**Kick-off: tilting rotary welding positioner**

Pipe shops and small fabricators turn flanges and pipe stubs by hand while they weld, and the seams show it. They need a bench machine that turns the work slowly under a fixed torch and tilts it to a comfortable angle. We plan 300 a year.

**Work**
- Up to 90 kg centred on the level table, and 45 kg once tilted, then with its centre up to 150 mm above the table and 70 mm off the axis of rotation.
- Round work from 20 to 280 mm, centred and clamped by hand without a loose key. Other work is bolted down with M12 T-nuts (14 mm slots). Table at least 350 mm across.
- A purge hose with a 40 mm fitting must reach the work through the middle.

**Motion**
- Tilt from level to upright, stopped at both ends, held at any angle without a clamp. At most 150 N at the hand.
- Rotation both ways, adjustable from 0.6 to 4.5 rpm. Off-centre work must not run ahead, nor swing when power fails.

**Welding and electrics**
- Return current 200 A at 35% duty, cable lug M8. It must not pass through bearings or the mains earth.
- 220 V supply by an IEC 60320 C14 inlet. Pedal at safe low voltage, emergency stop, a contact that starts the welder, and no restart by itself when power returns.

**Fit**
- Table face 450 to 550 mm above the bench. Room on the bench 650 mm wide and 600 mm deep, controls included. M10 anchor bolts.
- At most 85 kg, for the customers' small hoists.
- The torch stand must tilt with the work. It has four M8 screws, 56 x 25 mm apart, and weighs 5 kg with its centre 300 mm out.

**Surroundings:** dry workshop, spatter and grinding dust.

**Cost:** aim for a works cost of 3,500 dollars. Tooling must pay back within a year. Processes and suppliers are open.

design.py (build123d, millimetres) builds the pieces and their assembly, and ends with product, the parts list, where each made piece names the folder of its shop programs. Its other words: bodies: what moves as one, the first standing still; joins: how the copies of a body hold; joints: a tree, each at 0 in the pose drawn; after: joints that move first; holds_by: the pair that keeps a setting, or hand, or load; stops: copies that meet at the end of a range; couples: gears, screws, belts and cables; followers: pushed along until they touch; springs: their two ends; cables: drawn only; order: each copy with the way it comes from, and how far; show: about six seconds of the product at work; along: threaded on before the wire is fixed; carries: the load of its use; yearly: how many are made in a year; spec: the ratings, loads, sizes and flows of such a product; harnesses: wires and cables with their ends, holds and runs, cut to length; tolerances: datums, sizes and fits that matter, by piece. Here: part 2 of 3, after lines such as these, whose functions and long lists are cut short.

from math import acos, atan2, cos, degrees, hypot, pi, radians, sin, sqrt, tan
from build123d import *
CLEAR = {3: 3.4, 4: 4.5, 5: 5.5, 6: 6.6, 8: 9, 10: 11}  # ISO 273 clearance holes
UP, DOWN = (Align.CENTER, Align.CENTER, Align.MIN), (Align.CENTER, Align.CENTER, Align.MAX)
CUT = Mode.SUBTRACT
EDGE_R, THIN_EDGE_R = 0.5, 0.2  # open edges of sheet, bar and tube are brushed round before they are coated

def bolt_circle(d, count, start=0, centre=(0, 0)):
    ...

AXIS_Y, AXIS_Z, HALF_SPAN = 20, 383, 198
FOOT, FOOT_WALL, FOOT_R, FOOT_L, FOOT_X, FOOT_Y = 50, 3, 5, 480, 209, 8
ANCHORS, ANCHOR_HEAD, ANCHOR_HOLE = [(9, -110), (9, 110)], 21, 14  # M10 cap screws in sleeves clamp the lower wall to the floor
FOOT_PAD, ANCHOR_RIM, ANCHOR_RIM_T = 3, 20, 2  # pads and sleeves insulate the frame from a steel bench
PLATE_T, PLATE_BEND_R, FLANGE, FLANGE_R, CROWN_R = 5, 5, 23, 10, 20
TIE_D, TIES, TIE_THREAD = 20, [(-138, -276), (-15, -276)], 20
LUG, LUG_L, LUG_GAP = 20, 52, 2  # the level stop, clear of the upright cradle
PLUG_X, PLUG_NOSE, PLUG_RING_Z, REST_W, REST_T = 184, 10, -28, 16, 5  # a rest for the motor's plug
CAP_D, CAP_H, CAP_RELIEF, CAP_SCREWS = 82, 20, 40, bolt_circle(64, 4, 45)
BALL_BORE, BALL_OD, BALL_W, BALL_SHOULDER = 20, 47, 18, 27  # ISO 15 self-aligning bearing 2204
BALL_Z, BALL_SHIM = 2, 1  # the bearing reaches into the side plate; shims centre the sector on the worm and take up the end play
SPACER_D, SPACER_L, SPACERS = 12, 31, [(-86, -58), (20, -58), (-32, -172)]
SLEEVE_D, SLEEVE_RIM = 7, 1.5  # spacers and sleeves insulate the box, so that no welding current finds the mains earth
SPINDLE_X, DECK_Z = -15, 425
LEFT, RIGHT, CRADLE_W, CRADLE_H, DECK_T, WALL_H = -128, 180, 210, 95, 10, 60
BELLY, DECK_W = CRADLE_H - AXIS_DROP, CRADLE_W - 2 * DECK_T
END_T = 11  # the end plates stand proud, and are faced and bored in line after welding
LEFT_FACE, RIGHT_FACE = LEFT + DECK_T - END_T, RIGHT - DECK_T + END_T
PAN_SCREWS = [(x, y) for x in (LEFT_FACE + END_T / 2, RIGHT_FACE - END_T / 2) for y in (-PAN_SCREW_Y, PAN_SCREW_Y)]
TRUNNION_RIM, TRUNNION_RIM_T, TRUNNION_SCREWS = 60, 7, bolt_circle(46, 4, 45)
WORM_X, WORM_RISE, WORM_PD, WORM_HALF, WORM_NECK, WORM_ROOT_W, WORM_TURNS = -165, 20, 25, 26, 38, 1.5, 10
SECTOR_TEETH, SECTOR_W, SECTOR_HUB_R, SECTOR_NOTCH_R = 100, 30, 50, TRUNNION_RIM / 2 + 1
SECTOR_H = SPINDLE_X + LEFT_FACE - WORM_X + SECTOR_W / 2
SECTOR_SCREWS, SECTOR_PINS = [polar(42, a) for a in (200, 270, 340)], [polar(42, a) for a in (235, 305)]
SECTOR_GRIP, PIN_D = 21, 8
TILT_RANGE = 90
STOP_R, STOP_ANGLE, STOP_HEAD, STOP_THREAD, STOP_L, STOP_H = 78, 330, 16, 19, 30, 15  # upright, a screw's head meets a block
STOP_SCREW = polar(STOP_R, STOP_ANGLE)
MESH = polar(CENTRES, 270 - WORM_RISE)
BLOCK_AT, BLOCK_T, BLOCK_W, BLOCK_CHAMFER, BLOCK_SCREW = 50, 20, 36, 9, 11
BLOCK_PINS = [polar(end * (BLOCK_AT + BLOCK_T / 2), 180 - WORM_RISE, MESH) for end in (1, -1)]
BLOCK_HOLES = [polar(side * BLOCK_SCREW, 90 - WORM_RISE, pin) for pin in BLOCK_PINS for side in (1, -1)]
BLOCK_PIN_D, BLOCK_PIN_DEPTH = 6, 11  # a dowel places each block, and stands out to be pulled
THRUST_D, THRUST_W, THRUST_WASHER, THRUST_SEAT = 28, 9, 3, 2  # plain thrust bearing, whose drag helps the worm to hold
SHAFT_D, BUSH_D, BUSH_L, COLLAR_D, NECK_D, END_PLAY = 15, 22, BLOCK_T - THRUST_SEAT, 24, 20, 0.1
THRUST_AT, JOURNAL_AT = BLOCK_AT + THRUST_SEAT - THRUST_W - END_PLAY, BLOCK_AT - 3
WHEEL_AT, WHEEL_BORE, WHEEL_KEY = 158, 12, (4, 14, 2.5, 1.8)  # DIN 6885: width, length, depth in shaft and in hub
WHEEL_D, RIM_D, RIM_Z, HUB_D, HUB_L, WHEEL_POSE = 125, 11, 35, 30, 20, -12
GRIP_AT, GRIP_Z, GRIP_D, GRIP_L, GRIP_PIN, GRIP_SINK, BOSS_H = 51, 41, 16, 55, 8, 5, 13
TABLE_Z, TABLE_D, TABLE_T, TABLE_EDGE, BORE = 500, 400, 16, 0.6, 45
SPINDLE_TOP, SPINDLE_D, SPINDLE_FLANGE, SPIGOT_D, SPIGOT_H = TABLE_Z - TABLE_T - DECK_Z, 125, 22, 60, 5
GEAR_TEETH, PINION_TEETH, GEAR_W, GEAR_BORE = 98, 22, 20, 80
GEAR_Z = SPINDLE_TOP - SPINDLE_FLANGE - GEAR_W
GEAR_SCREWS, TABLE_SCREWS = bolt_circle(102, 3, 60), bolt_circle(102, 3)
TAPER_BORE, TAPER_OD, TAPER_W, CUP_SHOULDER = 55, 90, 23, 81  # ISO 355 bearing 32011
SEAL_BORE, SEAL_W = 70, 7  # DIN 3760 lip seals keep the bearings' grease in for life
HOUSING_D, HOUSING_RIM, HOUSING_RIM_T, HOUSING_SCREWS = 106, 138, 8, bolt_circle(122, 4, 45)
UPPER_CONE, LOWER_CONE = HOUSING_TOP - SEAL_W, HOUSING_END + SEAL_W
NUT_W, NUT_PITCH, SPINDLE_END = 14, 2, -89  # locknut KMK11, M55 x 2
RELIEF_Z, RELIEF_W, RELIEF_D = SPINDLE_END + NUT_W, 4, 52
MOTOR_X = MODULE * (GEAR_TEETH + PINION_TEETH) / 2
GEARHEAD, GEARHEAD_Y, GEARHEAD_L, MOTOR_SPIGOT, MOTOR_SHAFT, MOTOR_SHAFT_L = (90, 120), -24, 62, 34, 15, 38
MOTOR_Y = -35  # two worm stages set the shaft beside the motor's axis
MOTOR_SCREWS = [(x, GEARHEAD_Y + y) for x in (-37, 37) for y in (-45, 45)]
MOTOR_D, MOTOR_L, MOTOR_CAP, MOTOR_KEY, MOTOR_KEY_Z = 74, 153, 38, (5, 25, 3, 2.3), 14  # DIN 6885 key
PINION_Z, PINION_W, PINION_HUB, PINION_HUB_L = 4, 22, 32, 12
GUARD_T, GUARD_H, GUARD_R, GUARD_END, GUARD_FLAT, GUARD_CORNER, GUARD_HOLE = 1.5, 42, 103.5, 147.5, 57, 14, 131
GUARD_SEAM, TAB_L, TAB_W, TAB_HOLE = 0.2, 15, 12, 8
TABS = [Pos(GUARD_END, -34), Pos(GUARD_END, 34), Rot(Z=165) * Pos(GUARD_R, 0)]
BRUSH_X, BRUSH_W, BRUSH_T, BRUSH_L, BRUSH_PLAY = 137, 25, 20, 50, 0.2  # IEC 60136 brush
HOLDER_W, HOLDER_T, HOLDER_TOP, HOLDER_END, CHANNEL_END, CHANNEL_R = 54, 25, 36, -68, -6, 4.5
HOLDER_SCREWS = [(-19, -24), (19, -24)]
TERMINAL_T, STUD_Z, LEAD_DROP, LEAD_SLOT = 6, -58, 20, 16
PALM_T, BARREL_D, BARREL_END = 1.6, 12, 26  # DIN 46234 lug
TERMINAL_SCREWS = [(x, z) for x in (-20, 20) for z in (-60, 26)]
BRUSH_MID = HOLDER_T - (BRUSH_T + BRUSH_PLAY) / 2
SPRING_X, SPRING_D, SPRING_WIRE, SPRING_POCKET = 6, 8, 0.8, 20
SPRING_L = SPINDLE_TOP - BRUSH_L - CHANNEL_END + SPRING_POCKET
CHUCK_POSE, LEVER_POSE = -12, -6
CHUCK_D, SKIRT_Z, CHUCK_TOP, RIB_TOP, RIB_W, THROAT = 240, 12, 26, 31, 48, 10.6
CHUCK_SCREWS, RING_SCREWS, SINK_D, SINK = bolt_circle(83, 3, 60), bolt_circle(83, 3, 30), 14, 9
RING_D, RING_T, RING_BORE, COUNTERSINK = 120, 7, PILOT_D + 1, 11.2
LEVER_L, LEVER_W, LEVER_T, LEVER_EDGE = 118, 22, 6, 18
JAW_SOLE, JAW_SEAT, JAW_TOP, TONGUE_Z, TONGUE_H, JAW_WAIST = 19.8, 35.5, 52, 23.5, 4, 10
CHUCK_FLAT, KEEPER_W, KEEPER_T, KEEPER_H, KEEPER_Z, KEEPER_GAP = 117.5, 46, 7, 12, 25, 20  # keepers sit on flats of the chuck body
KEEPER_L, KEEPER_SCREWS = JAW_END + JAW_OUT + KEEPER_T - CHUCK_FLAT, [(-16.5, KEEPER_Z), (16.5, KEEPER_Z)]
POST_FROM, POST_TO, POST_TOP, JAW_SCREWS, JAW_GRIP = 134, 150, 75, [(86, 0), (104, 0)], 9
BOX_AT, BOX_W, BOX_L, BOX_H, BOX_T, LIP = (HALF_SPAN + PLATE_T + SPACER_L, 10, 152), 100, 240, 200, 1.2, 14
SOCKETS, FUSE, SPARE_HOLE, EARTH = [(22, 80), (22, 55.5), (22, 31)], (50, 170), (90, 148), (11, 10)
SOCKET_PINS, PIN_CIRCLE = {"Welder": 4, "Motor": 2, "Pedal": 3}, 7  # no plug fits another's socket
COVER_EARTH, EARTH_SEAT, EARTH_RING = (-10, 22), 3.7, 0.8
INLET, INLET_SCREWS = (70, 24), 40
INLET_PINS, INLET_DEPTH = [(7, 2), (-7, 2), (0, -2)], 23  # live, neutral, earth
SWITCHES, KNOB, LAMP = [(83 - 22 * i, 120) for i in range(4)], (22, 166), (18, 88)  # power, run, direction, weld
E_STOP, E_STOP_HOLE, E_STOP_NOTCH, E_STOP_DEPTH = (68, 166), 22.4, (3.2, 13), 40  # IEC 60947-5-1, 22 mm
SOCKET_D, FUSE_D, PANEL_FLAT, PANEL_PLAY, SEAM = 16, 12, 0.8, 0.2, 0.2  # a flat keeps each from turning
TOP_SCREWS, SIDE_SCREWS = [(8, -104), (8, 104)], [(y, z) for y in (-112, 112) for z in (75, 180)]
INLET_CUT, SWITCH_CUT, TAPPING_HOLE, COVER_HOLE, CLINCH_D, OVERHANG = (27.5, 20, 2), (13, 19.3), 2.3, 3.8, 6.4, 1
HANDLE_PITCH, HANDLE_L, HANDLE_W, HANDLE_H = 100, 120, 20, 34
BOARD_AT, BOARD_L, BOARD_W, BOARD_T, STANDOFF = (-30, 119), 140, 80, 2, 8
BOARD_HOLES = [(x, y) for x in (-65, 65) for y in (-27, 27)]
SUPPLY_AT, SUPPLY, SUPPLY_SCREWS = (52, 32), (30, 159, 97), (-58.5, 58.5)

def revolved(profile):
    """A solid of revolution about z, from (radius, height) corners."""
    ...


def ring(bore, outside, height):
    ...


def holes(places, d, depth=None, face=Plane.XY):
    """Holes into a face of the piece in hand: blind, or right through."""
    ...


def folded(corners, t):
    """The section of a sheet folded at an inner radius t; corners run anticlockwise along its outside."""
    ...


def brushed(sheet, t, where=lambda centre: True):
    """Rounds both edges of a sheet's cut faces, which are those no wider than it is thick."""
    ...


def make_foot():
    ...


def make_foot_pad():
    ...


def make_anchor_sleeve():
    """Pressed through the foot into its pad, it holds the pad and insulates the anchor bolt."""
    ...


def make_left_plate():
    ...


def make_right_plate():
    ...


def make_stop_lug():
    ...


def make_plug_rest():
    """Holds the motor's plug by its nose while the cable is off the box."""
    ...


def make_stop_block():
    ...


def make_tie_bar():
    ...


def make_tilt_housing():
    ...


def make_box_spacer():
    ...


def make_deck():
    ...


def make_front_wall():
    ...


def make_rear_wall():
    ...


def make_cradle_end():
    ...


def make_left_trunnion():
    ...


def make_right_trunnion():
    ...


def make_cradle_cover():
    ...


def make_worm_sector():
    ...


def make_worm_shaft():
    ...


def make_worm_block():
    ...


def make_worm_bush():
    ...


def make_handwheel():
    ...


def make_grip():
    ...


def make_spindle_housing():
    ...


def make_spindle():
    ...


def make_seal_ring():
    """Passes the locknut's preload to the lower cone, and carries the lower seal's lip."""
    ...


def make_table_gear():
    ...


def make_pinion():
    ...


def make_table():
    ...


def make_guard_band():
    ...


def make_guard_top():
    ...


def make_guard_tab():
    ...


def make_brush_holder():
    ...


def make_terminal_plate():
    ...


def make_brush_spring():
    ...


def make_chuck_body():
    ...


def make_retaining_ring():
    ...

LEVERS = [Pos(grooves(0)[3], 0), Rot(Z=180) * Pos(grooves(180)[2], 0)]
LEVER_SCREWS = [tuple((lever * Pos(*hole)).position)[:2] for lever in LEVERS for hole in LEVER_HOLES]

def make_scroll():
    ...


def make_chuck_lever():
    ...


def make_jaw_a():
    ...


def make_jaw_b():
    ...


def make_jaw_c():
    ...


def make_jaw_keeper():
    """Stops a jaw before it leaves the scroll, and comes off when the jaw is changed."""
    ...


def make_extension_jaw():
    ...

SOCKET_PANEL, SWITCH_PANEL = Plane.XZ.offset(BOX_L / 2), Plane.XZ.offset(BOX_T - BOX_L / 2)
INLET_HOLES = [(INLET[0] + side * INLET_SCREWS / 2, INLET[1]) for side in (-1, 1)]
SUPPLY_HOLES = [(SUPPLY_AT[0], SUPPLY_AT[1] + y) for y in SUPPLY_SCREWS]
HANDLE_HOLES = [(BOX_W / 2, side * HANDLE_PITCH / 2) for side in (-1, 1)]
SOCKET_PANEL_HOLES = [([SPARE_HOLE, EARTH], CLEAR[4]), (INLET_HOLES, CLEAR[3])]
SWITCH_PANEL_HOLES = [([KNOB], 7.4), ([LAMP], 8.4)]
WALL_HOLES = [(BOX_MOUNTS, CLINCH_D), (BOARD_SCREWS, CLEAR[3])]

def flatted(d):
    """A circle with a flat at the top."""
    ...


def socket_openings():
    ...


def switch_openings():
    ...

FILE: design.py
def make_control_case():
    """The cover lies on mitred lips all round but at the floor, whose edge is plain; the floor's seams and the corners are welded shut, which is left out."""
    half, bend = BOX_L / 2, 2 * BOX_T
    with BuildPart() as case:
        with BuildSketch(Plane.XY.offset(bend)):
            add(folded([(BOX_W, half - LIP), (BOX_W, half), (0, half), (0, -half), (BOX_W, -half), (BOX_W, LIP - half)], BOX_T))
        extrude(amount=BOX_H - 2 * bend)
        with BuildSketch(Plane.XZ):
            add(folded([(LIP, BOX_H), (0, BOX_H), (0, 0), (BOX_W, 0)], BOX_T))
        extrude(amount=half - bend, both=True)
        with BuildSketch(Plane.YZ.offset(bend)):
            add(folded([(half, BOX_T + SEAM), (half, BOX_H), (half - LIP, BOX_H)], BOX_T))
            mirror(about=Plane.YZ)
        extrude(amount=BOX_W - 2 * bend)
        with Locations((bend, 0)):
            Box(BOX_W - bend, BOX_L, BOX_T, align=(Align.MIN, Align.CENTER, Align.MIN))
        fillet([edge for edge in case.edges() if edge.length > LIP and edge.center().X > LIP and edge.center().Z < bend], THIN_EDGE_R)
        for side in (-1, 1):
            with Locations((bend, side * (half - bend), BOX_H)):
                Box(3 * LIP, 2 * SEAM, BOX_T, rotation=(0, 0, -45 * side), align=DOWN, mode=CUT)
        for face, groups in ((SOCKET_PANEL, SOCKET_PANEL_HOLES), (SWITCH_PANEL, SWITCH_PANEL_HOLES), (Plane.YZ.offset(BOX_T), WALL_HOLES)):
            for places, d in groups:
                holes(places, d, BOX_T, face)
        with BuildSketch(SOCKET_PANEL):
            add(socket_openings())
        with BuildSketch(SWITCH_PANEL):
            add(switch_openings())
        extrude(amount=-BOX_T, mode=CUT)
        holes(SUPPLY_HOLES, CLEAR[3], BOX_T, Plane.XY.offset(BOX_T))
        holes(TOP_SCREWS, TAPPING_HOLE, BOX_T, Plane.XY.offset(BOX_H))
        holes(SIDE_SCREWS, TAPPING_HOLE, BOX_T, Plane.YZ.offset(BOX_W))
    return case.part


def make_control_cover():
    with BuildPart() as cover:
        with BuildSketch(Plane.XZ):
            add(folded([(BOX_W + BOX_T, -OVERHANG), (BOX_W + BOX_T, BOX_H + BOX_T), (0, BOX_H + BOX_T)], BOX_T))
        extrude(amount=BOX_L / 2 + OVERHANG, both=True)
        brushed(cover, BOX_T)
        holes(TOP_SCREWS, COVER_HOLE, BOX_T, Plane.XY.offset(BOX_H + BOX_T))
        holes(HANDLE_HOLES, CLEAR[5], BOX_T, Plane.XY.offset(BOX_H + BOX_T))
        holes(SIDE_SCREWS, COVER_HOLE, BOX_T, Plane.YZ.offset(BOX_W + BOX_T))
        holes([COVER_EARTH], CLEAR[4], BOX_T, Plane.YZ.offset(BOX_W + BOX_T))
    return cover.part


def make_drive_board():
    with BuildPart() as board:
        Box(BOARD_L, BOARD_W, BOARD_T, align=UP)
        holes(BOARD_HOLES, 3.2)
    return board.part


# Bought parts

def cap_screw(m, length):
    head, key = {4: (7, 3), 5: (8.5, 4), 6: (10, 5), 8: (13, 6), 10: (STOP_HEAD, 8)}[m]
    with BuildPart() as screw:
        Cylinder(head / 2, m, align=UP)
        chamfer(screw.edges().group_by(Axis.Z)[-1], m / 12)
        Cylinder(m / 2, length, align=DOWN)
        with BuildSketch(Plane.XY.offset(m)):
            RegularPolygon(key / 2, 6, major_radius=False)
        extrude(amount=-0.55 * m, mode=CUT)
    return screw.part


def pan_screw(m, length):
    head, height = {2.9: (5.6, 2.4), 3: (5.6, 2.4), 4: (8, 3.1), GRIP_PIN: (11.5, 4.5)}[m]
    with BuildPart() as screw:
        Cylinder(head / 2, height, align=UP)
        fillet(screw.edges().group_by(Axis.Z)[-1], 1.2)
        Cylinder(m / 2, length, align=DOWN)
        with Locations((0, 0, height)):
            for turn in (0, 90):
                Box(head / 2, head / 8, height / 2, rotation=(0, 0, turn), align=DOWN, mode=CUT)
    return screw.part


def sunk_screw(length):
    return revolved([(0, 0), (5.6, 0), (2.5, -3.1), (2.5, -length), (0, -length)])


def rod(d, length):
    with BuildPart() as pin:
        Cylinder(d / 2, length, align=DOWN)
    return pin.part


def dowel(d, length):
    with BuildPart() as pin:
        Cylinder(d / 2, length, align=UP)
    return pin.part


def nut(m, flats, height):
    with BuildPart() as body:
        with BuildSketch():
            RegularPolygon(flats / 2, 6, major_radius=False)
            Circle(m / 2, mode=CUT)
        extrude(amount=height)
    return body.part


def parallel_key(key):
    with BuildPart() as body:
        with BuildSketch(Plane.YZ):
            SlotOverall(key[1], key[0], rotation=90)
        extrude(amount=key[0])
    return body.part


GRIP_SHANK = GRIP_L - GRIP_SINK + 0.5


def make_grip_screw():
    with BuildPart() as screw:
        add(pan_screw(GRIP_PIN, GRIP_SHANK))
        Cylinder(3, GRIP_SHANK + 10, align=DOWN)
    return screw.part


def make_bearing_cone():
    return revolved([(TAPER_BORE / 2, 0), (37.5, 0), (42.9, TAPER_W - 2), (35, TAPER_W - 2), (35, TAPER_W), (TAPER_BORE / 2, TAPER_W)])


def make_bearing_cup():
    return revolved([(37.53, 0), (TAPER_OD / 2, 0), (TAPER_OD / 2, 17.5), (42.03, 17.5)])


def make_spindle_seal():
    lip, rim = SEAL_BORE / 2 - 0.2, TAPER_OD / 2
    return revolved([(rim, 0), (rim, SEAL_W), (lip + 1, SEAL_W), (lip, 2.5), (lip + 1, 1.5), (lip + 2.5, 1.5),
                     (lip + 2.5, SEAL_W - 1.5), (rim - 1.5, SEAL_W - 1.5), (rim - 1.5, 0)])


def make_locknut():
    with BuildPart() as body:
        add(ring(TAPER_BORE, 75, NUT_W))
        with PolarLocations(37.5, 4):
            Box(6, 7, NUT_W, align=UP, mode=CUT)
    return body.part


def make_gearmotor():
    with BuildPart() as motor:
        with BuildSketch(), Locations((0, GEARHEAD_Y)):
            RectangleRounded(*GEARHEAD, 6)
        extrude(amount=-GEARHEAD_L)
        holes(MOTOR_SCREWS, CLEAR[6])
        with Locations((0, MOTOR_Y)):
            Cylinder(MOTOR_D / 2, MOTOR_L, align=DOWN)
        Cylinder(MOTOR_SPIGOT / 2 - 0.02, 7, align=UP)
        holes([(0, 0)], MOTOR_SHAFT + 0.06, 37, Plane.XY.offset(7))
    return motor.part


OUTLET = (MOTOR_D / 2 + 2, 0, -18)


def make_motor_end_cap():
    with BuildPart() as cap:
        Cylinder(MOTOR_D / 2, MOTOR_CAP, align=DOWN)
        fillet(cap.edges().group_by(Axis.Z)[0], 2)
        with BuildSketch(Plane.XZ) as boss:  # brush holders
            Rectangle(26, 30, align=(Align.CENTER, Align.MAX))
            fillet(boss.vertices().group_by(Axis.Y)[0], 11)
        extrude(amount=MOTOR_D / 2 + 0.5, both=True)
        for side in (Plane.XZ, Plane.XZ.rotated((0, 0, 180))):  # slotted brush caps
            with BuildSketch(side.offset(MOTOR_D / 2 + 0.5)), Locations((0, -17)):
                Circle(8)
                Circle(6, mode=CUT)
                Rectangle(1.2, 8)
            extrude(amount=-1.5, mode=CUT)
        with BuildSketch(Plane.XZ.rotated((0, 0, -48))), Locations((0, -18)):  # screw head
            Circle(2)
        extrude(amount=MOTOR_D / 2 + 1)
        with BuildSketch(Plane.YZ), Locations(OUTLET[1:]):  # cable grommet
            Circle(6.5)
        extrude(amount=OUTLET[0])
    return cap.part


def make_motor_shaft():
    with BuildPart() as shaft:
        with Locations((0, 0, MOTOR_SHAFT_L)):
            Cylinder(MOTOR_SHAFT / 2, MOTOR_SHAFT_L + 29.9, align=DOWN)
        add(Pos(MOTOR_SHAFT / 2 - MOTOR_KEY[2], 0, DECK_T + MOTOR_KEY_Z) * parallel_key(MOTOR_KEY), mode=CUT)
    return shaft.part


def make_motor_plug():
    with BuildPart() as plug:
        add(revolved([(0, 0), (6.5, 0), (6.5, -9), (5.5, -10), (5.5, -20), (8, -20), (8, -28), (5, -28), (5, -32), (0, -32)]))
        with Locations((0, 0, -24)), PolarLocations(8.3, 10):
            Cylinder(1, 8, mode=CUT)
    return plug.part


def make_cable_lug():
    with BuildPart() as lug:
        with BuildSketch(), Locations((0, 5)):
            SlotOverall(26, 16, rotation=90)
        extrude(amount=PALM_T)
        with BuildSketch(Plane.XZ.offset(-BARREL_END)), Locations((0, BARREL_D / 2 + 0.5)):
            Circle(BARREL_D / 2)
        extrude(amount=12)
        holes([(0, 0)], 8.4)
    return lug.part


def make_brush():
    with BuildPart() as brush:
        Box(BRUSH_W, BRUSH_T, BRUSH_L, align=DOWN)
    return brush.part


def make_box_handle():
    with BuildPart() as handle:
        with BuildSketch(Plane.YZ) as side:
            Trapezoid(HANDLE_L, HANDLE_H, 84, align=(Align.CENTER, Align.MIN))
            fillet(side.vertices().group_by(Axis.Y)[-1], 16)
            RectangleRounded(HANDLE_PITCH - 18, 2 * HANDLE_H - 20, 9, mode=CUT)
        extrude(amount=HANDLE_W / 2, both=True)
        fillet([e for e in handle.edges() if abs(e.center().X) > 1 and e.center().Z > 1], 3)
        with BuildSketch(Plane.YZ):  # a shallow panel runs over the back
            add(side.sketch_local)
            add(offset(side.sketch_local, -0.8, mode=Mode.PRIVATE), mode=CUT)
            Rectangle(2 * HANDLE_L, 24, mode=CUT)
            Rectangle(HANDLE_PITCH - 14, 2 * HANDLE_H - 16, mode=CUT)
        extrude(amount=HANDLE_W / 2 - 4, both=True, mode=CUT)
        holes([(y, 0) for _, y in HANDLE_HOLES], 5, 13, Plane.YX)
    return handle.part


def socket_pins(use):
    return bolt_circle(PIN_CIRCLE, SOCKET_PINS[use], 90 + 180 / SOCKET_PINS[use])


def panel_socket(use):
    with BuildPart() as socket:
        add(revolved([(0, 0), (9.5, 0), (9.5, 1.5), (7.5, 1.5), (7.5, 6), (0, 6)]))
        extrude(flatted(SOCKET_D), -10)
        holes([(0, 0)], 12, 9, Plane.XY.offset(6))
        with Locations(*socket_pins(use)), Locations((0, 0, -14)):
            Cylinder(1.2, 18, align=UP)
    return socket.part


def make_socket_cap():
    with BuildPart() as cap:
        add(revolved([(7.25, 0), (9.5, 0), (9.5, 5), (8.5, 6), (6, 6), (5.5, 8), (0, 8), (0, 4.5), (7.25, 4.5)]))
        with BuildSketch():  # pull tab and strap
            with Locations((-10.3, 0)):
                RectangleRounded(4.4, 5, 2)
            with Locations((11.5, 0)):
                RectangleRounded(7, 7, 2)
        extrude(amount=4)
    return cap.part


def make_fuse_holder():
    with BuildPart() as holder:
        add(revolved([(0, -28), (5, -28), (5, 0), (7.2, 0), (7.2, 2), (5.5, 2), (5, 8), (0, 8)]))
        extrude(flatted(FUSE_D), -10)
        with Locations((0, 0, 8)):
            Box(7, 1.2, 2, mode=CUT)
    return holder.part


def make_mains_inlet():
    with BuildPart() as inlet:
        with BuildSketch() as flange:
            Polygon((-26, 0), (-16, -11), (16, -11), (26, 0), (16, 11), (-16, 11), align=None)
            fillet(flange.vertices(), 4)
        extrude(amount=3)
        with BuildSketch():
            RectangleRounded(27, 19.5, 2)
        extrude(amount=-16)
        with BuildSketch(Plane.XY.offset(3)) as mouth:
            Rectangle(24.5, 16.5)
            chamfer(mouth.vertices().group_by(Axis.Y)[0], 4.5)
            with Locations(*INLET_PINS):
                Rectangle(2, 4, mode=CUT)
        extrude(amount=-17, mode=CUT)
        with Locations(*[(x, y, -INLET_DEPTH) for x, y in INLET_PINS]):
            Box(0.8, 4.8, 8, align=UP)
        holes([(-INLET_SCREWS / 2, 0), (INLET_SCREWS / 2, 0)], CLEAR[3])
    return inlet.part


def make_rocker_switch():
    with BuildPart() as switch:
        Box(21, 15, 2, align=UP)
        Box(19, 12.7, 11, align=DOWN)
        with GridLocations(7, 0, 2, 1):
            Box(0.8, 4.8, 17.1, align=DOWN)
        with BuildSketch(Plane.XZ):
            Polygon((-8.3, 2), (8.3, 2), (8.3, 5.1), (-8.3, 3.1), align=None)
        extrude(amount=5, both=True)
    return switch.part


def make_emergency_stop():
    with BuildPart() as button:
        add(revolved([(0, 8 - E_STOP_DEPTH), (10, 8 - E_STOP_DEPTH), (10, -12), (11, -12), (11, 0), (14.5, 0), (14.5, 10), (10, 10), (10, 18),
                      (20, 18), (20, 26), (14, 30), (0, 31)]))
        Box(E_STOP_NOTCH[0] - 0.4, E_STOP_NOTCH[1] - 0.4, 2, align=(Align.CENTER, Align.MAX, Align.MAX))
        with GridLocations(10, 0, 2, 1):
            Box(0.8, 4.8, E_STOP_DEPTH + 1, align=DOWN)
    return button.part


def make_stop_disc():
    with BuildPart() as disc:
        add(ring(E_STOP_HOLE, 50, 1))
        Box(*E_STOP_NOTCH, 1, align=(Align.CENTER, Align.MAX, Align.MIN), mode=CUT)
    return disc.part


def collared(bore, d, length, rim, rim_t):
    """A sleeve below z = 0 with its collar above."""
    return revolved([(bore / 2, -length), (d / 2, -length), (d / 2, 0), (rim / 2, 0), (rim / 2, rim_t), (bore / 2, rim_t)])


def make_potentiometer():
    return revolved([(0, -11), (12, -11), (12, 0), (3.5, 0), (3.5, 7), (3.02, 7), (3.02, -8), (0, -8)])


def make_speed_knob():
    with BuildPart() as knob:
        add(revolved([(0, 19), (3, 19), (3, 8), (13, 8), (13, 11), (10, 11), (9, 24), (0, 24)]))
        with Locations((5, 0, 24)):
            Box(8, 1, 1, mode=CUT)
    return knob.part


def make_lamp():
    return revolved([(0, -18), (4, -18), (4, 0), (5, 0), (5, 2), (2.5, 4), (0, 4)])


def make_supply_unit():
    with BuildPart() as supply:
        Box(*SUPPLY, align=UP)
        holes([(y, 0) for y in SUPPLY_SCREWS], 3, 6, Plane.YX)
    return supply.part


# Where the units lie
FLIP = Rot(X=180)
FEET = [Pos(x, FOOT_Y, FOOT_PAD) * Rot(Z=turn) for x, turn in ((-FOOT_X, 180), (FOOT_X, 0))]
TILT = Pos(0, AXIS_Y, AXIS_Z) * Plane.YZ.location
RIGHT_SIDE, LEFT_SIDE = TILT * Pos(Z=HALF_SPAN), TILT * Pos(Z=-HALF_SPAN)
OUTWARD = [LEFT_SIDE * FLIP, RIGHT_SIDE]
TRUNNIONS = [TILT * Pos(Z=SPINDLE_X + LEFT_FACE) * FLIP, TILT * Pos(Z=SPINDLE_X + RIGHT_FACE)]
WORM = Pos(WORM_X, AXIS_Y + MESH[0], AXIS_Z + MESH[1]) * Rot(X=90 - WORM_RISE)
BLOCKS = [WORM * Pos(Z=BLOCK_AT), WORM * FLIP * Pos(Z=BLOCK_AT)]
WHEEL = WORM * Pos(Z=WHEEL_AT) * Rot(Z=WHEEL_POSE)
SECTOR = TILT * Pos(Z=WORM_X - SECTOR_W / 2)
DECK = Pos(SPINDLE_X, 0, DECK_Z)
SPINDLE = DECK * Rot(Z=CHUCK_POSE)
TAPERS = [DECK * Pos(Z=UPPER_CONE - TAPER_W), DECK * Pos(Z=LOWER_CONE + TAPER_W) * FLIP]
MOTOR = DECK * Pos(MOTOR_X, 0, -DECK_T)
MOTOR_END = MOTOR * Pos(0, MOTOR_Y, -MOTOR_L)
PINION = MOTOR * Rot(Z=(180 - CHUCK_POSE * GEAR_TEETH) / PINION_TEETH)
HOLDER = DECK * Pos(BRUSH_X, CRADLE_W / 2) * Rot(Z=180) * Rot(X=90)
RETURN = HOLDER * Pos(0, STUD_Z, HOLDER_T + TERMINAL_T + 6.8)
BRUSH = DECK * Pos(BRUSH_X, CRADLE_W / 2 + BRUSH_MID, SPINDLE_TOP)
CHUCK = Pos(SPINDLE_X, 0, TABLE_Z) * Rot(Z=CHUCK_POSE)
SCROLL = CHUCK * Rot(Z=LEVER_POSE)
JAWS = [CHUCK * Rot(Z=120 * i) for i in range(3)]
BOX = Pos(*BOX_AT)
NEAR = BOX * SOCKET_PANEL.location
EARTH_STUDS = [(NEAR * Pos(*EARTH), 2 * EARTH_RING), (BOX * Plane.YZ.location * Pos(*COVER_EARTH, BOX_W + BOX_T), EARTH_RING)]
BOARD = BOX * Plane.YZ.location * Pos(*BOARD_AT, BOX_T + STANDOFF)
PLUG = Pos(PLUG_X, 42, 184)


def far(place, out=0):
    """A place on the switch panel, z pointing out of the box."""
    return BOX * Pos(place[0], BOX_L / 2 + out, place[1]) * Rot(X=-90)


if __name__ == "__main__":
    m8x20, m8x30, m6x16, m5x12, m3x6 = cap_screw(8, 20), cap_screw(8, 30), cap_screw(6, 16), cap_screw(5, 12), pan_screw(3, 6)
    assembly = Compound(children=[
        *[foot * make_foot() for foot in FEET],  # Foot
        *[foot * make_foot_pad() for foot in FEET],  # Foot pad
        *[foot * Pos(*p, FOOT_WALL) * make_anchor_sleeve() for foot in FEET for p in ANCHORS],  # Anchor sleeve
        LEFT_SIDE * make_left_plate(),  # Left plate-1
        RIGHT_SIDE * make_right_plate(),  # Right plate-1
        RIGHT_SIDE * Pos(-BELLY - LUG / 2 - LUG_GAP, -BELLY - LUG / 2) * make_stop_lug(),  # Stop lug-1
        PLUG * Pos(Z=PLUG_RING_Z) * make_plug_rest(),  # Plug rest-1
        LEFT_SIDE * Rot(Z=STOP_ANGLE - TILT_RANGE) * Pos(STOP_R, -(STOP_HEAD + STOP_L) / 2) * make_stop_block(),  # Stop block-1
        *[TILT * Pos(*p) * make_tie_bar() for p in TIES],  # Tie bar
        *[TILT * Pos(*p) * end * Pos(Z=HALF_SPAN + PLATE_T) * m8x20 for end in (FLIP, Pos()) for p in TIES],  # Tie screw
        *[side * Pos(Z=PLATE_T) * make_tilt_housing() for side in OUTWARD],  # Tilt housing
        *[side * Pos(Z=BALL_Z) * ring(28.1, BALL_OD, BALL_W) for side in OUTWARD],  # Tilt bearing outer ring
        *[side * Pos(Z=BALL_Z) * ring(BALL_BORE, 28, BALL_W) for side in OUTWARD],  # Tilt bearing inner ring
        *[side * Pos(Z=BALL_Z + BALL_W) * ring(37, BALL_OD - 0.1, BALL_SHIM) for side in OUTWARD],  # Tilt shim
        *[side * Pos(*p) * FLIP * ring(8.4, 16, 1.6) for side in OUTWARD for p in CAP_SCREWS],  # Tilt housing washer
        *[side * Pos(*p, -1.6) * FLIP * ring(8.1, 14.8, 2) for side in OUTWARD for p in CAP_SCREWS],  # Tilt housing spring washer
        *[side * Pos(*p, -3.6) * FLIP * m8x20 for side in OUTWARD for p in CAP_SCREWS],  # Tilt housing screw
        DECK * make_deck(),  # Deck-1
        DECK * Pos(Y=-CRADLE_W / 2) * Rot(X=90) * make_front_wall(),  # Front wall-1
        DECK * Pos(Y=CRADLE_W / 2 - DECK_T) * Rot(X=90) * make_rear_wall(),  # Rear wall-1
        *[TILT * Pos(Z=SPINDLE_X + x) * make_cradle_end() for x in (LEFT_FACE, RIGHT_FACE - END_T)],  # Cradle end
        TRUNNIONS[0] * make_left_trunnion(),  # Left trunnion-1
        TRUNNIONS[1] * make_right_trunnion(),  # Right trunnion-1
        *[place * Pos(*p, TRUNNION_RIM_T) * m6x16 for place in TRUNNIONS for p in TRUNNION_SCREWS],  # Trunnion screw
        DECK * Pos(Z=-CRADLE_H) * make_cradle_cover(),  # Cradle cover-1
        *[DECK * Pos(*p, -CRADLE_H) * FLIP * ring(4.3, 8, 0.5) for p in PAN_SCREWS],  # Toothed washer
        *[DECK * Pos(*p, -CRADLE_H - 0.5) * FLIP * pan_screw(4, 10) for p in PAN_SCREWS],  # Cradle cover screw
        SECTOR * make_worm_sector(),  # Worm sector-1
        *[SECTOR * Pos(*p, SECTOR_H - SECTOR_GRIP) * FLIP * m8x30 for p in SECTOR_SCREWS],  # Sector screw
        *[SECTOR * Pos(*p, SECTOR_H + DECK_T - 30) * dowel(PIN_D, 30) for p in SECTOR_PINS],  # Sector dowel
        SECTOR * Pos(*STOP_SCREW) * FLIP * cap_screw(10, 16),  # Stop screw-1
        WORM * Rot(Z=WHEEL_POSE) * make_worm_shaft(),  # Worm shaft-1
        *[place * make_worm_block() for place in BLOCKS],  # Worm block
        *[place * Pos(Z=THRUST_SEAT) * make_worm_bush() for place in BLOCKS],  # Worm bush
        *[place * Pos(Z=THRUST_SEAT - THRUST_WASHER) * ring(SHAFT_D + 1, THRUST_D, THRUST_WASHER) for place in BLOCKS],  # Thrust bearing housing ring
        *[place * Pos(Z=THRUST_AT - BLOCK_AT) * ring(SHAFT_D, THRUST_D, THRUST_W - THRUST_WASHER) for place in BLOCKS],  # Thrust bearing shaft ring
        *[LEFT_SIDE * Pos(*p, BLOCK_PIN_DEPTH - 24) * dowel(BLOCK_PIN_D, 24) for p in BLOCK_PINS],  # Worm block dowel
        *[LEFT_SIDE * Pos(*p, -PLATE_T) * FLIP * cap_screw(8, 16) for p in BLOCK_HOLES],  # Worm block screw
        WHEEL * make_handwheel(),  # Handwheel-1
        WHEEL * Pos(WHEEL_BORE / 2 - WHEEL_KEY[2], 0, HUB_L / 2) * parallel_key(WHEEL_KEY),  # Handwheel key-1
        WHEEL * Pos(Z=HUB_L) * ring(5.3, 25, 2.5),  # Handwheel washer-1
        WHEEL * Pos(Z=HUB_L + 2.5) * ring(5.1, 9.2, 1.2),  # Spring washer-1
        WHEEL * Pos(Z=HUB_L + 3.7) * m5x12,  # Handwheel screw-1
        WHEEL * Pos(GRIP_AT, 0, GRIP_Z + 0.25) * make_grip(),  # Grip-1
        WHEEL * Pos(GRIP_AT, 0, GRIP_Z + GRIP_SHANK) * make_grip_screw(),  # Grip screw-1
        DECK * make_spindle_housing(),  # Spindle housing-1
        *[DECK * Pos(*p, HOUSING_RIM_T) * m6x16 for p in HOUSING_SCREWS],  # Spindle housing screw
        *[place * make_bearing_cup() for place in TAPERS],  # Bearing cup
        *[place * make_bearing_cone() for place in TAPERS],  # Bearing cone
        *[place * Pos(Z=TAPER_W) * make_spindle_seal() for place in TAPERS],  # Spindle seal
        SPINDLE * make_spindle(),  # Spindle-1
        DECK * Pos(Z=RELIEF_Z) * make_seal_ring(),  # Seal ring-1
        DECK * Pos(Z=SPINDLE_END) * make_locknut(),  # Locknut-1
        SPINDLE * Pos(Z=GEAR_Z) * make_table_gear(),  # Table gear-1
        *[SPINDLE * Pos(*p, SPINDLE_TOP - SINK) * m8x30 for p in GEAR_SCREWS],  # Gear screw
        MOTOR * make_gearmotor(),  # Gearmotor-1
        MOTOR_END * make_motor_end_cap(),  # Motor end cap-1
        PINION * make_motor_shaft(),  # Motor shaft-1
        *[MOTOR * Pos(*p, -GEARHEAD_L) * FLIP * cap_screw(6, 70) for p in MOTOR_SCREWS],  # Motor screw
        PINION * Pos(MOTOR_SHAFT / 2 - MOTOR_KEY[2], 0, DECK_T + MOTOR_KEY_Z) * parallel_key(MOTOR_KEY),  # Pinion key-1
        PINION * Pos(Z=DECK_T + PINION_Z) * make_pinion(),  # Pinion-1
        PINION * Pos(0, -MOTOR_SHAFT / 2 - 8, DECK_T + PINION_Z + PINION_HUB_L / 2) * Rot(X=90) * rod(6, 8),  # Pinion set screw-1
        DECK * make_guard_band(),  # Guard band-1
        DECK * Pos(Z=GUARD_H - GUARD_T) * make_guard_top(),  # Guard top-1
        *[DECK * tab * make_guard_tab() for tab in TABS],  # Guard tab
        *[DECK * tab * Pos(TAB_HOLE, 0, GUARD_T) * cap_screw(4, 10) for tab in TABS],  # Guard screw
        HOLDER * make_brush_holder(),  # Brush holder-1
        *[HOLDER * Pos(*p, HOLDER_T) * ring(6.4, 12, 1.6) for p in HOLDER_SCREWS],  # Brush holder washer
        *[HOLDER * Pos(*p, HOLDER_T + 1.6) * cap_screw(6, 35) for p in HOLDER_SCREWS],  # Brush holder screw
        BRUSH * make_brush(),  # Brush-1
        *[BRUSH * Pos(x, 0, -BRUSH_L - SPRING_L) * make_brush_spring() for x in (-SPRING_X, SPRING_X)],  # Brush spring
        HOLDER * Pos(Z=HOLDER_T) * make_terminal_plate(),  # Terminal plate-1
        *[HOLDER * Pos(*p, HOLDER_T + TERMINAL_T) * pan_screw(4, 16) for p in TERMINAL_SCREWS],  # Terminal plate screw
        HOLDER * Pos(0, STUD_Z, HOLDER_T) * FLIP * m8x30,  # Return stud-1
        *[HOLDER * Pos(0, STUD_Z, HOLDER_T + TERMINAL_T + z) * nut(8, 13, 6.8) for z in (0, 6.8 + PALM_T)],  # Return nut
        RETURN * make_cable_lug(),  # Cable lug-1
        CHUCK * make_table(),  # Table-1
        *[CHUCK * Pos(*p, -SINK) * m8x20 for p in TABLE_SCREWS],  # Table screw
        CHUCK * make_chuck_body(),  # Chuck body-1
        CHUCK * make_retaining_ring(),  # Retaining ring-1
        *[CHUCK * Pos(*p) * FLIP * sunk_screw(16) for p in RING_SCREWS],  # Ring screw
        *[CHUCK * Pos(*p, CHUCK_TOP - SINK) * m8x30 for p in CHUCK_SCREWS],  # Chuck screw
        SCROLL * make_scroll(),  # Scroll-1
        *[SCROLL * lever * Pos(Z=RING_T - LEVER_T) * make_chuck_lever() for lever in LEVERS],  # Chuck lever
        *[SCROLL * Pos(*p, RING_T - LEVER_T) * FLIP * sunk_screw(12) for p in LEVER_SCREWS],  # Lever screw
        JAWS[0] * make_jaw_a(),  # Jaw A-1
        JAWS[1] * make_jaw_b(),  # Jaw B-1
        JAWS[2] * make_jaw_c(),  # Jaw C-1
        *[place * make_extension_jaw() for place in JAWS],  # Extension jaw
        *[place * Pos(*p, JAW_SEAT + JAW_GRIP) * m6x16 for place in JAWS for p in JAW_SCREWS],  # Jaw screw
        *[place * make_jaw_keeper() for place in JAWS],  # Jaw keeper
        *[place * Plane.YZ.location * Pos(*p, CHUCK_FLAT + KEEPER_L) * cap_screw(5, 40) for place in JAWS for p in KEEPER_SCREWS],  # Keeper screw
        *[RIGHT_SIDE * Pos(*p, PLATE_T) * make_box_spacer() for p in SPACERS],  # Box spacer
        *[RIGHT_SIDE * Pos(*p) * FLIP * collared(5.3, SLEEVE_D, PLATE_T - 0.2, 11, SLEEVE_RIM) for p in SPACERS],  # Box sleeve
        *[RIGHT_SIDE * Pos(*p, -SLEEVE_RIM) * FLIP * cap_screw(5, 45) for p in SPACERS],  # Box screw
        *[RIGHT_SIDE * Pos(*p, PLATE_T + SPACER_L + BOX_T) * collared(5, CLINCH_D, 0.9, 8.7, 2) for p in SPACERS],  # Box nut
        BOX * make_control_case(),  # Control case-1
        BOX * make_control_cover(),  # Control cover-1
        *[BOX * Pos(*p, BOX_H + BOX_T) * pan_screw(2.9, 6.5) for p in TOP_SCREWS],  # Cover screw
        *[BOX * Plane.YZ.location * Pos(*p, BOX_W + BOX_T) * pan_screw(2.9, 6.5) for p in SIDE_SCREWS],  # Cover screw
        BOX * Pos(BOX_W / 2, 0, BOX_H + BOX_T) * make_box_handle(),  # Box handle-1
        *[BOX * Pos(*p, BOX_H) * FLIP * m5x12 for p in HANDLE_HOLES],  # Handle screw
        NEAR * Pos(*SOCKETS[0]) * panel_socket("Welder"),  # Welder socket-1
        NEAR * Pos(*SOCKETS[1]) * panel_socket("Motor"),  # Motor socket-1
        NEAR * Pos(*SOCKETS[2]) * panel_socket("Pedal"),  # Pedal socket-1
        *[NEAR * Pos(*p, -BOX_T) * FLIP * nut(16, 19, 3) for p in SOCKETS],  # Socket nut
        *[NEAR * Pos(*p, 1.5) * Rot(Z=10) * make_socket_cap() for p in SOCKETS],  # Socket cap
        NEAR * Pos(*FUSE) * make_fuse_holder(),  # Fuse holder-1
        NEAR * Pos(*FUSE, -BOX_T) * FLIP * nut(12, 15, 3),  # Fuse holder nut-1
        NEAR * Pos(*INLET) * make_mains_inlet(),  # Mains inlet-1
        *[NEAR * Pos(*p, 3) * pan_screw(3, 8) for p in INLET_HOLES],  # Inlet screw
        *[NEAR * Pos(*p, -BOX_T) * FLIP * nut(3, 5.5, 2.4) for p in INLET_HOLES],  # Inlet nut
        *[stud * pan_screw(4, 16) for stud, _ in EARTH_STUDS],  # Earth screw
        *[stud * Pos(Z=-BOX_T - z) * FLIP * ring(4.3, 8, 0.5) for stud, rings in EARTH_STUDS for z in (0, EARTH_SEAT + rings)],  # Toothed washer
        *[stud * Pos(Z=-BOX_T - z - 0.5) * FLIP * nut(4, 7, 3.2) for stud, rings in EARTH_STUDS for z in (0, EARTH_SEAT + rings)],  # Earth nut
        *[far(p) * Rot(Z=90) * make_rocker_switch() for p in SWITCHES],  # Rocker switch
        far(E_STOP) * make_stop_disc(),  # Emergency stop disc-1
        far(E_STOP, 1) * make_emergency_stop(),  # Emergency stop-1
        far(E_STOP, -BOX_T) * FLIP * nut(22, 27, 4),  # Emergency stop nut-1
        far(KNOB, -BOX_T) * make_potentiometer(),  # Potentiometer-1
        far(KNOB, 19 - BOX_T) * rod(6, 26.9),  # Potentiometer shaft-1
        far(KNOB, -BOX_T) * make_speed_knob(),  # Speed knob-1
        far(KNOB) * nut(7, 10, 2),  # Potentiometer nut-1
        far(LAMP) * make_lamp(),  # Lamp-1
        far(LAMP, -BOX_T) * FLIP * nut(8, 11, 2),  # Lamp nut-1
        BOX * Pos(*SUPPLY_AT, BOX_T) * make_supply_unit(),  # Supply unit-1
        *[BOX * Pos(*p) * FLIP * m3x6 for p in SUPPLY_HOLES],  # Supply screw
        BOARD * make_drive_board(),  # Drive board-1
        *[BOARD * Pos(*p, -STANDOFF) * ring(3.2, 6, STANDOFF) for p in BOARD_HOLES],  # Board spacer
        *[BOARD * Pos(*p, -STANDOFF - BOX_T) * FLIP * pan_screw(3, 16) for p in BOARD_HOLES],  # Board screw
        *[BOARD * Pos(*p, BOARD_T) * nut(3, 5.5, 2.4) for p in BOARD_HOLES],  # Board nut
        PLUG * make_motor_plug(),  # Motor plug-1
    ])


def at(place, x=0, y=0, z=0):
    """A point of a unit, in the product's frame."""
    return [round(v, 3) for v in (place * Pos(x, y, z)).position]


def way(place, x=0, y=0, z=0):
    """A direction of a unit, in the product's frame."""
    return [round(v, 6) for v in (place * Pos(x, y, z)).position - place.position]


def copies(name, last, first=1):
    return [f"{name}-{i}" for i in range(first, last + 1)]


def put(what, direction=None, travel=60):
    step = {"put": [what] if isinstance(what, str) else what}
    return step | {"from": direction, "travel": travel} if direction else step


def thread(d, pitch, start, end, male=True, xy=(0, 0)):
    return {"male": male, "d": d, "pitch": pitch, "from": [*xy, start], "to": [*xy, end]}


def bought(name, finish, material, grams, *threads):
    return {"bought": name, "finish": finish, "material": material, "grams": grams, "threads": list(threads)}


def terminal(copy, by, x, y, z, out, **more):
    """A wire's end in the control box."""
    return {"on": copy, "by": by, "at": at(BOX, x, y, z), "out": out} | more


def inlet_pin(number):
    x, z = INLET_PINS[number]
    return terminal("Mains inlet-1", "spade 4.8", INLET[0] + x, INLET_DEPTH - BOX_L / 2, INLET[1] + z, PY)


def supply_pin(z):
    return terminal("Supply unit-1", "ferrule", SUPPLY_AT[0], SUPPLY_AT[1] - SUPPLY[1] / 2, z, NY, row=PZ, pitch=9.5)


def fuse_pin(z):
    return terminal("Fuse holder-1", "solder", FUSE[0], 28 - BOX_L / 2, FUSE[1] + z, PY)


def switch_pins(number, z=0):
    x, height = SWITCHES[number - 1]
    return terminal(f"Rocker switch-{number}", "spade 4.8", x, BOX_L / 2 - 17, height + z, NY, row=PZ, pitch=7)


def socket_cups(use):
    """The first and last pins are wired."""
    (x, z), (half, rise) = dict(zip(SOCKET_PINS, SOCKETS))[use], socket_pins(use)[-1]
    return terminal(f"{use} socket-1", "solder", x, 14 - BOX_L / 2, z + rise, PY, row=PX, pitch=round(2 * half, 2))


def on_board(ref):
    return {"board": "Drive board-1", "ref": ref}


def pad(copy, x, y, z, along):
    return {"pad": {"by": "tape", "on": copy, "at": at(BOX, x, y, z), "along": along}}


def harness(name, ends, runs, wires, **more):
    """A harness in the control box; points of its runs count from the box."""
    runs = [[at(BOX, *stop) if isinstance(stop, tuple) else stop for stop in run] for run in runs]
    return {"name": name, "after": "Supply screw-2", "ends": ends, "runs": runs, "wires": wires} | more


def mains(*wiring, **more):
    """A harness whose sleeve parts it from the 24 V wires."""
    plain = harness(*wiring, **more)
    return plain | {"runs": [{"via": run, "cover": "sleeve"} for run in plain["runs"]]}


PX, NX, PY, NY, PZ, NZ = [1, 0, 0], [-1, 0, 0], [0, 1, 0], [0, -1, 0], [0, 0, 1], [0, 0, -1]
TO_USER, FROM_USER = way(WORM, z=1), way(WORM, z=-1)
BLUE, BLACK, OXIDE = "#1670d0 paint", "#1c1c22 paint", "blackened steel"
S235, S355, DC01, C45, CRMO = "mild steel S235", "structural steel S355", "steel DC01", "steel C45", "alloy steel 42CrMo4"
MADE = {
    "Foot": (S235, BLUE), "Left plate": (S355, BLUE), "Right plate": (S355, BLUE), "Stop lug": (S235, BLUE), "Plug rest": (S235, BLUE), "Stop block": (S235, BLUE),
    "Tie bar": (S235, OXIDE), "Tilt housing": (S235, OXIDE), "Box spacer": ("G10 laminate", "black plastic"),
    "Foot pad": ("G10 laminate", "black plastic"), "Anchor sleeve": ("G10 laminate", "black plastic"),
    "Deck": (S235, BLACK), "Front wall": (S235, BLACK), "Rear wall": (S235, BLACK), "Cradle end": (S235, BLACK),
    "Left trunnion": (S235, OXIDE), "Right trunnion": (S235, OXIDE), "Cradle cover": (DC01, BLACK),
    "Worm sector": ("ductile iron", OXIDE), "Worm shaft": (CRMO, OXIDE), "Worm block": (S235, OXIDE),
    "Worm bush": ("bronze CuSn12", "bronze"), "Handwheel": ("cast iron", "chrome"), "Grip": ("free-cutting steel 11SMnPb30", "chrome"),
    "Spindle housing": (S235, OXIDE), "Spindle": (C45, OXIDE), "Table gear": (C45, "steel"), "Pinion": (C45, "steel"),
    "Table": (S235, OXIDE), "Guard band": (DC01, BLUE), "Guard top": (DC01, BLUE), "Guard tab": (DC01, BLUE),
    "Brush holder": ("G10 laminate", "#a88a1e plastic"), "Terminal plate": (S235, "zinc steel"), "Brush spring": ("spring steel", "steel"),
    "Chuck body": ("cast iron", "cast iron"), "Retaining ring": (C45, OXIDE), "Scroll": (CRMO, "steel"), "Chuck lever": (S355, OXIDE),
    "Jaw A": (CRMO, OXIDE), "Jaw B": (CRMO, OXIDE), "Jaw C": (CRMO, OXIDE), "Extension jaw": (CRMO, OXIDE),
    "Jaw keeper": (S355, OXIDE),
    "Control case": (DC01, BLUE), "Control cover": (DC01, BLUE), "Drive board": ("FR4", "green plastic"), "Seal ring": (C45, "steel"),
}
GEARMOTOR = "DC gearmotor 24 V 120 W, self-locking in-line double worm gearhead 160:1, 22.5 rpm, 20 N m"
BALL = "self-aligning ball bearing 2204-2RS, 20 x 47 x 18"
THRUST = "plain thrust bearing turned to order, 15 x 28 x 9, bronze washer on a hardened steel ring"
TAPER = "tapered roller bearing 32011, 55 x 90 x 23"
POT = "potentiometer 10k linear, 24 mm"

product = {
    "name": "Tilting rotary welding positioner",
    "yearly": 300,
    "pieces": {
        **{name: {"folder": name.lower().replace(" ", "_"), "material": material, "finish": finish} for name, (material, finish) in MADE.items()},

        **{name: {"bought": size} | ({"finish": "zinc steel"} if size.startswith("ISO4762") else {}) for size, names in {
            "ISO4762 M8x16": ["Worm block screw"], "ISO4762 M8x20": ["Tie screw", "Tilt housing screw", "Table screw"],
            "ISO4762 M8x30": ["Sector screw", "Gear screw", "Chuck screw", "Return stud"], "ISO4762 M6x16": ["Spindle housing screw", "Jaw screw", "Trunnion screw"],
            "ISO4762 M6x35": ["Brush holder screw"], "ISO4762 M6x70": ["Motor screw"], "ISO4762 M5x45": ["Box screw"], "ISO4762 M5x40": ["Keeper screw"],
            "ISO4762 M5x12": ["Handwheel screw", "Handle screw"], "ISO4762 M4x10": ["Guard screw"],
            "ISO7045 M4x10": ["Cradle cover screw"], "ISO7045 M4x16": ["Terminal plate screw", "Earth screw"],
            "ISO7045 M3x6": ["Supply screw"], "ISO7045 M3x8": ["Inlet screw"], "ISO7045 M3x16": ["Board screw"],
            "ISO10642 M5x16": ["Ring screw"], "ISO10642 M5x12": ["Lever screw"], "ISO4026 M6x8": ["Pinion set screw"],
            "ISO4762 M10x16": ["Stop screw"], "TAPPING 2.9x6.5": ["Cover screw"], "ISO2338 8x30": ["Sector dowel"], "ISO2338 6x24": ["Worm block dowel"],
            "ISO4032 M8": ["Return nut"], "CLINCH M5": ["Box nut"], "ISO4032 M4": ["Earth nut"], "ISO4032 M3": ["Inlet nut", "Board nut"],
            "ISO7089 M8": ["Tilt housing washer"], "ISO7089 M6": ["Brush holder washer"],
            "SWITCH rocker": ["Rocker switch"]}.items() for name in names},
        "Handwheel key": bought("parallel key DIN 6885 A 4x4x14", "steel", C45, 2),
        "Pinion key": bought("parallel key DIN 6885 A 5x5x25", "steel", C45, 5),
        "Handwheel washer": bought("large washer 5.3 x 25 x 2.5", "zinc steel", S235, 9),
        "Spring washer": bought("spring lock washer DIN 127 M5", "zinc steel", "spring steel", 0.4),
        "Toothed washer": bought("toothed lock washer DIN 6798 M4", "zinc steel", "spring steel", 0.2),
        "Grip screw": bought("shoulder screw 8 x 50.5, M6 with locking patch, cross recess", "zinc steel", C45, 25, thread(6, 1, -GRIP_SHANK, -GRIP_SHANK - 10)),
        "Bearing cup": bought(TAPER, "steel", "bearing steel 100Cr6", 190),
        "Bearing cone": bought(TAPER, "steel", "bearing steel 100Cr6", 370),
        "Spindle seal": bought("radial shaft seal DIN 3760, 70 x 90 x 7", "black rubber", "rubber NBR", 25),
        "Tilt bearing outer ring": bought(BALL, "steel", "bearing steel 100Cr6", 95),
        "Tilt bearing inner ring": bought(BALL, "steel", "bearing steel 100Cr6", 45),
        "Tilt shim": bought("shim rings DIN 988 37 x 47, about 1 thick, chosen to fit", "steel", "spring steel", 5),
        "Tilt housing spring washer": bought("spring lock washer DIN 127 M8", "zinc steel", "spring steel", 1.6),
        "Thrust bearing housing ring": bought(THRUST, "bronze", "bronze CuSn12", 11),
        "Thrust bearing shaft ring": bought(THRUST, "steel", "bearing steel 100Cr6", 21),
        "Box sleeve": bought("insulating shoulder washer M5, 7 x 4.8", "black plastic", "G10 laminate", 0.4),
        "Emergency stop": bought("emergency stop switch 22 mm, twist to release, 1 NC, 10 A 24 V DC", "red plastic", "PA6", 35, thread(22, 1, -2, -12)),
        "Emergency stop disc": bought("emergency stop backing disc 50 x 22", "yellow plastic", "PC", 2),
        "Emergency stop nut": bought("panel nut M22 x 1", "black plastic", "PA6", 2, thread(22, 1, 0, 4, False)),
        "Locknut": bought("bearing locknut KMK11 with locking insert, M55 x 2", "steel", C45, 160, thread(TAPER_BORE, NUT_PITCH, 0, NUT_W, False)),
        "Gearmotor": bought(GEARMOTOR, "#58b0e0 paint", "steel", 3700),
        "Motor end cap": bought(GEARMOTOR, "black paint", "aluminium A380", 300),
        "Motor shaft": bought(GEARMOTOR, "steel", C45, 100),
        "Motor plug": bought("round cable plug 16 mm, 2 pins, 7 A", "black plastic", "PA6", 12),
        "Cable lug": bought("crimp lug DIN 46234, 35 mm2, M8", "copper", "copper", 14),
        "Brush": bought("copper-graphite earthing brush 25 x 20 x 50 with lead", "#7a4638 paint", "graphite", 90),
        "Box handle": bought("bridge handle, M5 at 100", "black plastic", "PA6-GF30", 45, *[thread(5, 0.8, 0, 13, False, (0, y)) for _, y in HANDLE_HOLES]),
        **{f"{use} socket": bought(f"round panel socket 16 mm, {pins} pins, 7 A", "black plastic", "PA6", 9, thread(16, 1, 0, -10))
           for use, pins in SOCKET_PINS.items()},
        "Socket nut": bought("panel nut M16 x 1", "nickel", "brass C360", 3, thread(16, 1, 0, 3, False)),
        "Socket cap": bought("dust cap 16 mm", "black rubber", "rubber", 2),
        "Fuse holder": bought("panel fuse holder 5 x 20 with fuse T3.15 A 250 V", "black plastic", "bakelite", 8, thread(12, 1, 0, -10)),
        "Fuse holder nut": bought("panel nut M12 x 1", "black plastic", "PA6", 1, thread(12, 1, 0, 3, False)),
        "Mains inlet": bought("mains inlet IEC 60320 C14, 250 V 10 A", "black plastic", "PA6-GF30 V0", 12),
        "Potentiometer": bought(POT, "zinc steel", "steel", 14, thread(7, 0.75, 0, 7)),
        "Potentiometer shaft": bought(POT, "steel", "steel", 4),
        "Speed knob": bought("push-on knob for a knurled 6 mm shaft", "black plastic", "ABS", 6),
        "Potentiometer nut": bought("panel nut M7 x 0.75", "nickel", "brass C360", 1, thread(7, 0.75, 0, 2, False)),
        "Lamp": bought("panel lamp 8 mm, 24 V 0.3 W, with leads", "green plastic", "PC", 4, thread(8, 0.75, 0, -12)),
        "Lamp nut": bought("panel nut M8 x 0.75", "nickel", "brass C360", 1, thread(8, 0.75, 0, 2, False)),
        "Supply unit": bought("enclosed power supply 220 V to 24 V 150 W with mains filter", "aluminium", "aluminium 5052-H32", 480,
                              *[thread(3, 0.5, 0, 6, False, (0, y)) for y in SUPPLY_SCREWS]),
        "Board spacer": bought("spacer 3.2 x 6 x 8", "brass", "brass C360", 1),
    },
    "bodies": {
        "frame": ["Foot-1"],
        "cradle": ["Deck-1", "Front wall-1", "Rear wall-1", *copies("Cradle end", 2), "Left trunnion-1", "Right trunnion-1",
                   *copies("Trunnion screw", 8), *copies("Tilt bearing inner ring", 2),
                   "Cradle cover-1", *copies("Toothed washer", 4), *copies("Cradle cover screw", 4),
                   "Worm sector-1", *copies("Sector screw", 3), *copies("Sector dowel", 2), "Stop screw-1",
                   "Spindle housing-1", *copies("Spindle housing screw", 4), *copies("Bearing cup", 2), *copies("Spindle seal", 2),
                   "Gearmotor-1", "Motor end cap-1", *copies("Motor screw", 4),
                   "Guard band-1", "Guard top-1", *copies("Guard tab", 3), *copies("Guard screw", 3),
                   "Brush holder-1", *copies("Brush holder washer", 2), *copies("Brush holder screw", 2), *copies("Brush spring", 2),
                   "Terminal plate-1", *copies("Terminal plate screw", 4), "Return stud-1", "Cable lug-1", *copies("Return nut", 2)],
        "worm": ["Worm shaft-1", *copies("Thrust bearing shaft ring", 2),
                 "Handwheel-1", "Handwheel key-1", "Handwheel washer-1", "Spring washer-1", "Handwheel screw-1", "Grip screw-1"],
        "grip": ["Grip-1"],
        "pinion": ["Motor shaft-1", "Pinion-1", "Pinion key-1", "Pinion set screw-1"],
        "table": ["Spindle-1", *copies("Bearing cone", 2), "Seal ring-1", "Locknut-1", "Table gear-1", *copies("Gear screw", 3),
                  "Table-1", *copies("Table screw", 3), "Chuck body-1", "Retaining ring-1", *copies("Ring screw", 3), *copies("Chuck screw", 3),
                  *copies("Jaw keeper", 3), *copies("Keeper screw", 6)],
        "scroll": ["Scroll-1", *copies("Chuck lever", 2), *copies("Lever screw", 4)],
        **{f"jaw {n}": [f"Jaw {n}-1", f"Extension jaw-{i}", *copies("Jaw screw", 2 * i, 2 * i - 1)] for i, n in enumerate("ABC", 1)},
        "brush": ["Brush-1"],
        "knob": ["Potentiometer shaft-1", "Speed knob-1"],
    },
    "joins": [
        # MIG welds; TIG on the guard
        *[[a, b, "weld"] for a, others in {
            "Left plate-1": ["Foot-1", "Stop block-1"], "Right plate-1": ["Foot-2", "Stop lug-1", "Plug rest-1"],
            "Deck-1": ["Front wall-1", "Rear wall-1", *copies("Cradle end", 2)],
            "Cradle end-1": ["Front wall-1", "Rear wall-1"], "Cradle end-2": ["Front wall-1", "Rear wall-1"],
            "Guard band-1": ["Guard top-1", *copies("Guard tab", 3)]}.items() for b in others],
        *[[f"Worm bush-{i}", f"Worm block-{i}", "press"] for i in (1, 2)],
        *[[f"Anchor sleeve-{i}", f"{under}-{(i + 1) // 2}", "press"] for i in range(1, 5) for under in ("Foot", "Foot pad")],
        ["Tilt bearing inner ring-1", "Left trunnion-1", "press"], ["Tilt bearing inner ring-2", "Right trunnion-1", "press"],
        *[[race, "Worm shaft-1", "press"] for race in copies("Thrust bearing shaft ring", 2)],
        *[[clinch, "Control case-1", "press"] for clinch in copies("Box nut", 3)],
        *[[cup, "Spindle housing-1", "press"] for cup in copies("Bearing cup", 2) + copies("Spindle seal", 2)], ["Bearing cone-1", "Spindle-1", "press"],
        # m6 pins are driven into H7 holes with retaining compound; drawn at nominal size
        *[[pin, "Cradle end-1", "press"] for pin in copies("Sector dowel", 2)],
        *[[f"Worm block dowel-{i}", f"Worm block-{i}", "press"] for i in (1, 2)],
        *[[f"Socket cap-{i}", f"{use} socket-1", "press"] for i, use in enumerate(SOCKET_PINS, 1)],
        ["Motor plug-1", "Plug rest-1", "press"],
        ["Speed knob-1", "Potentiometer shaft-1", "press"],  # on a knurl that is drawn plain
        *[[switch, "Control case-1", "snap"] for switch in copies("Rocker switch", 4)],
    ],
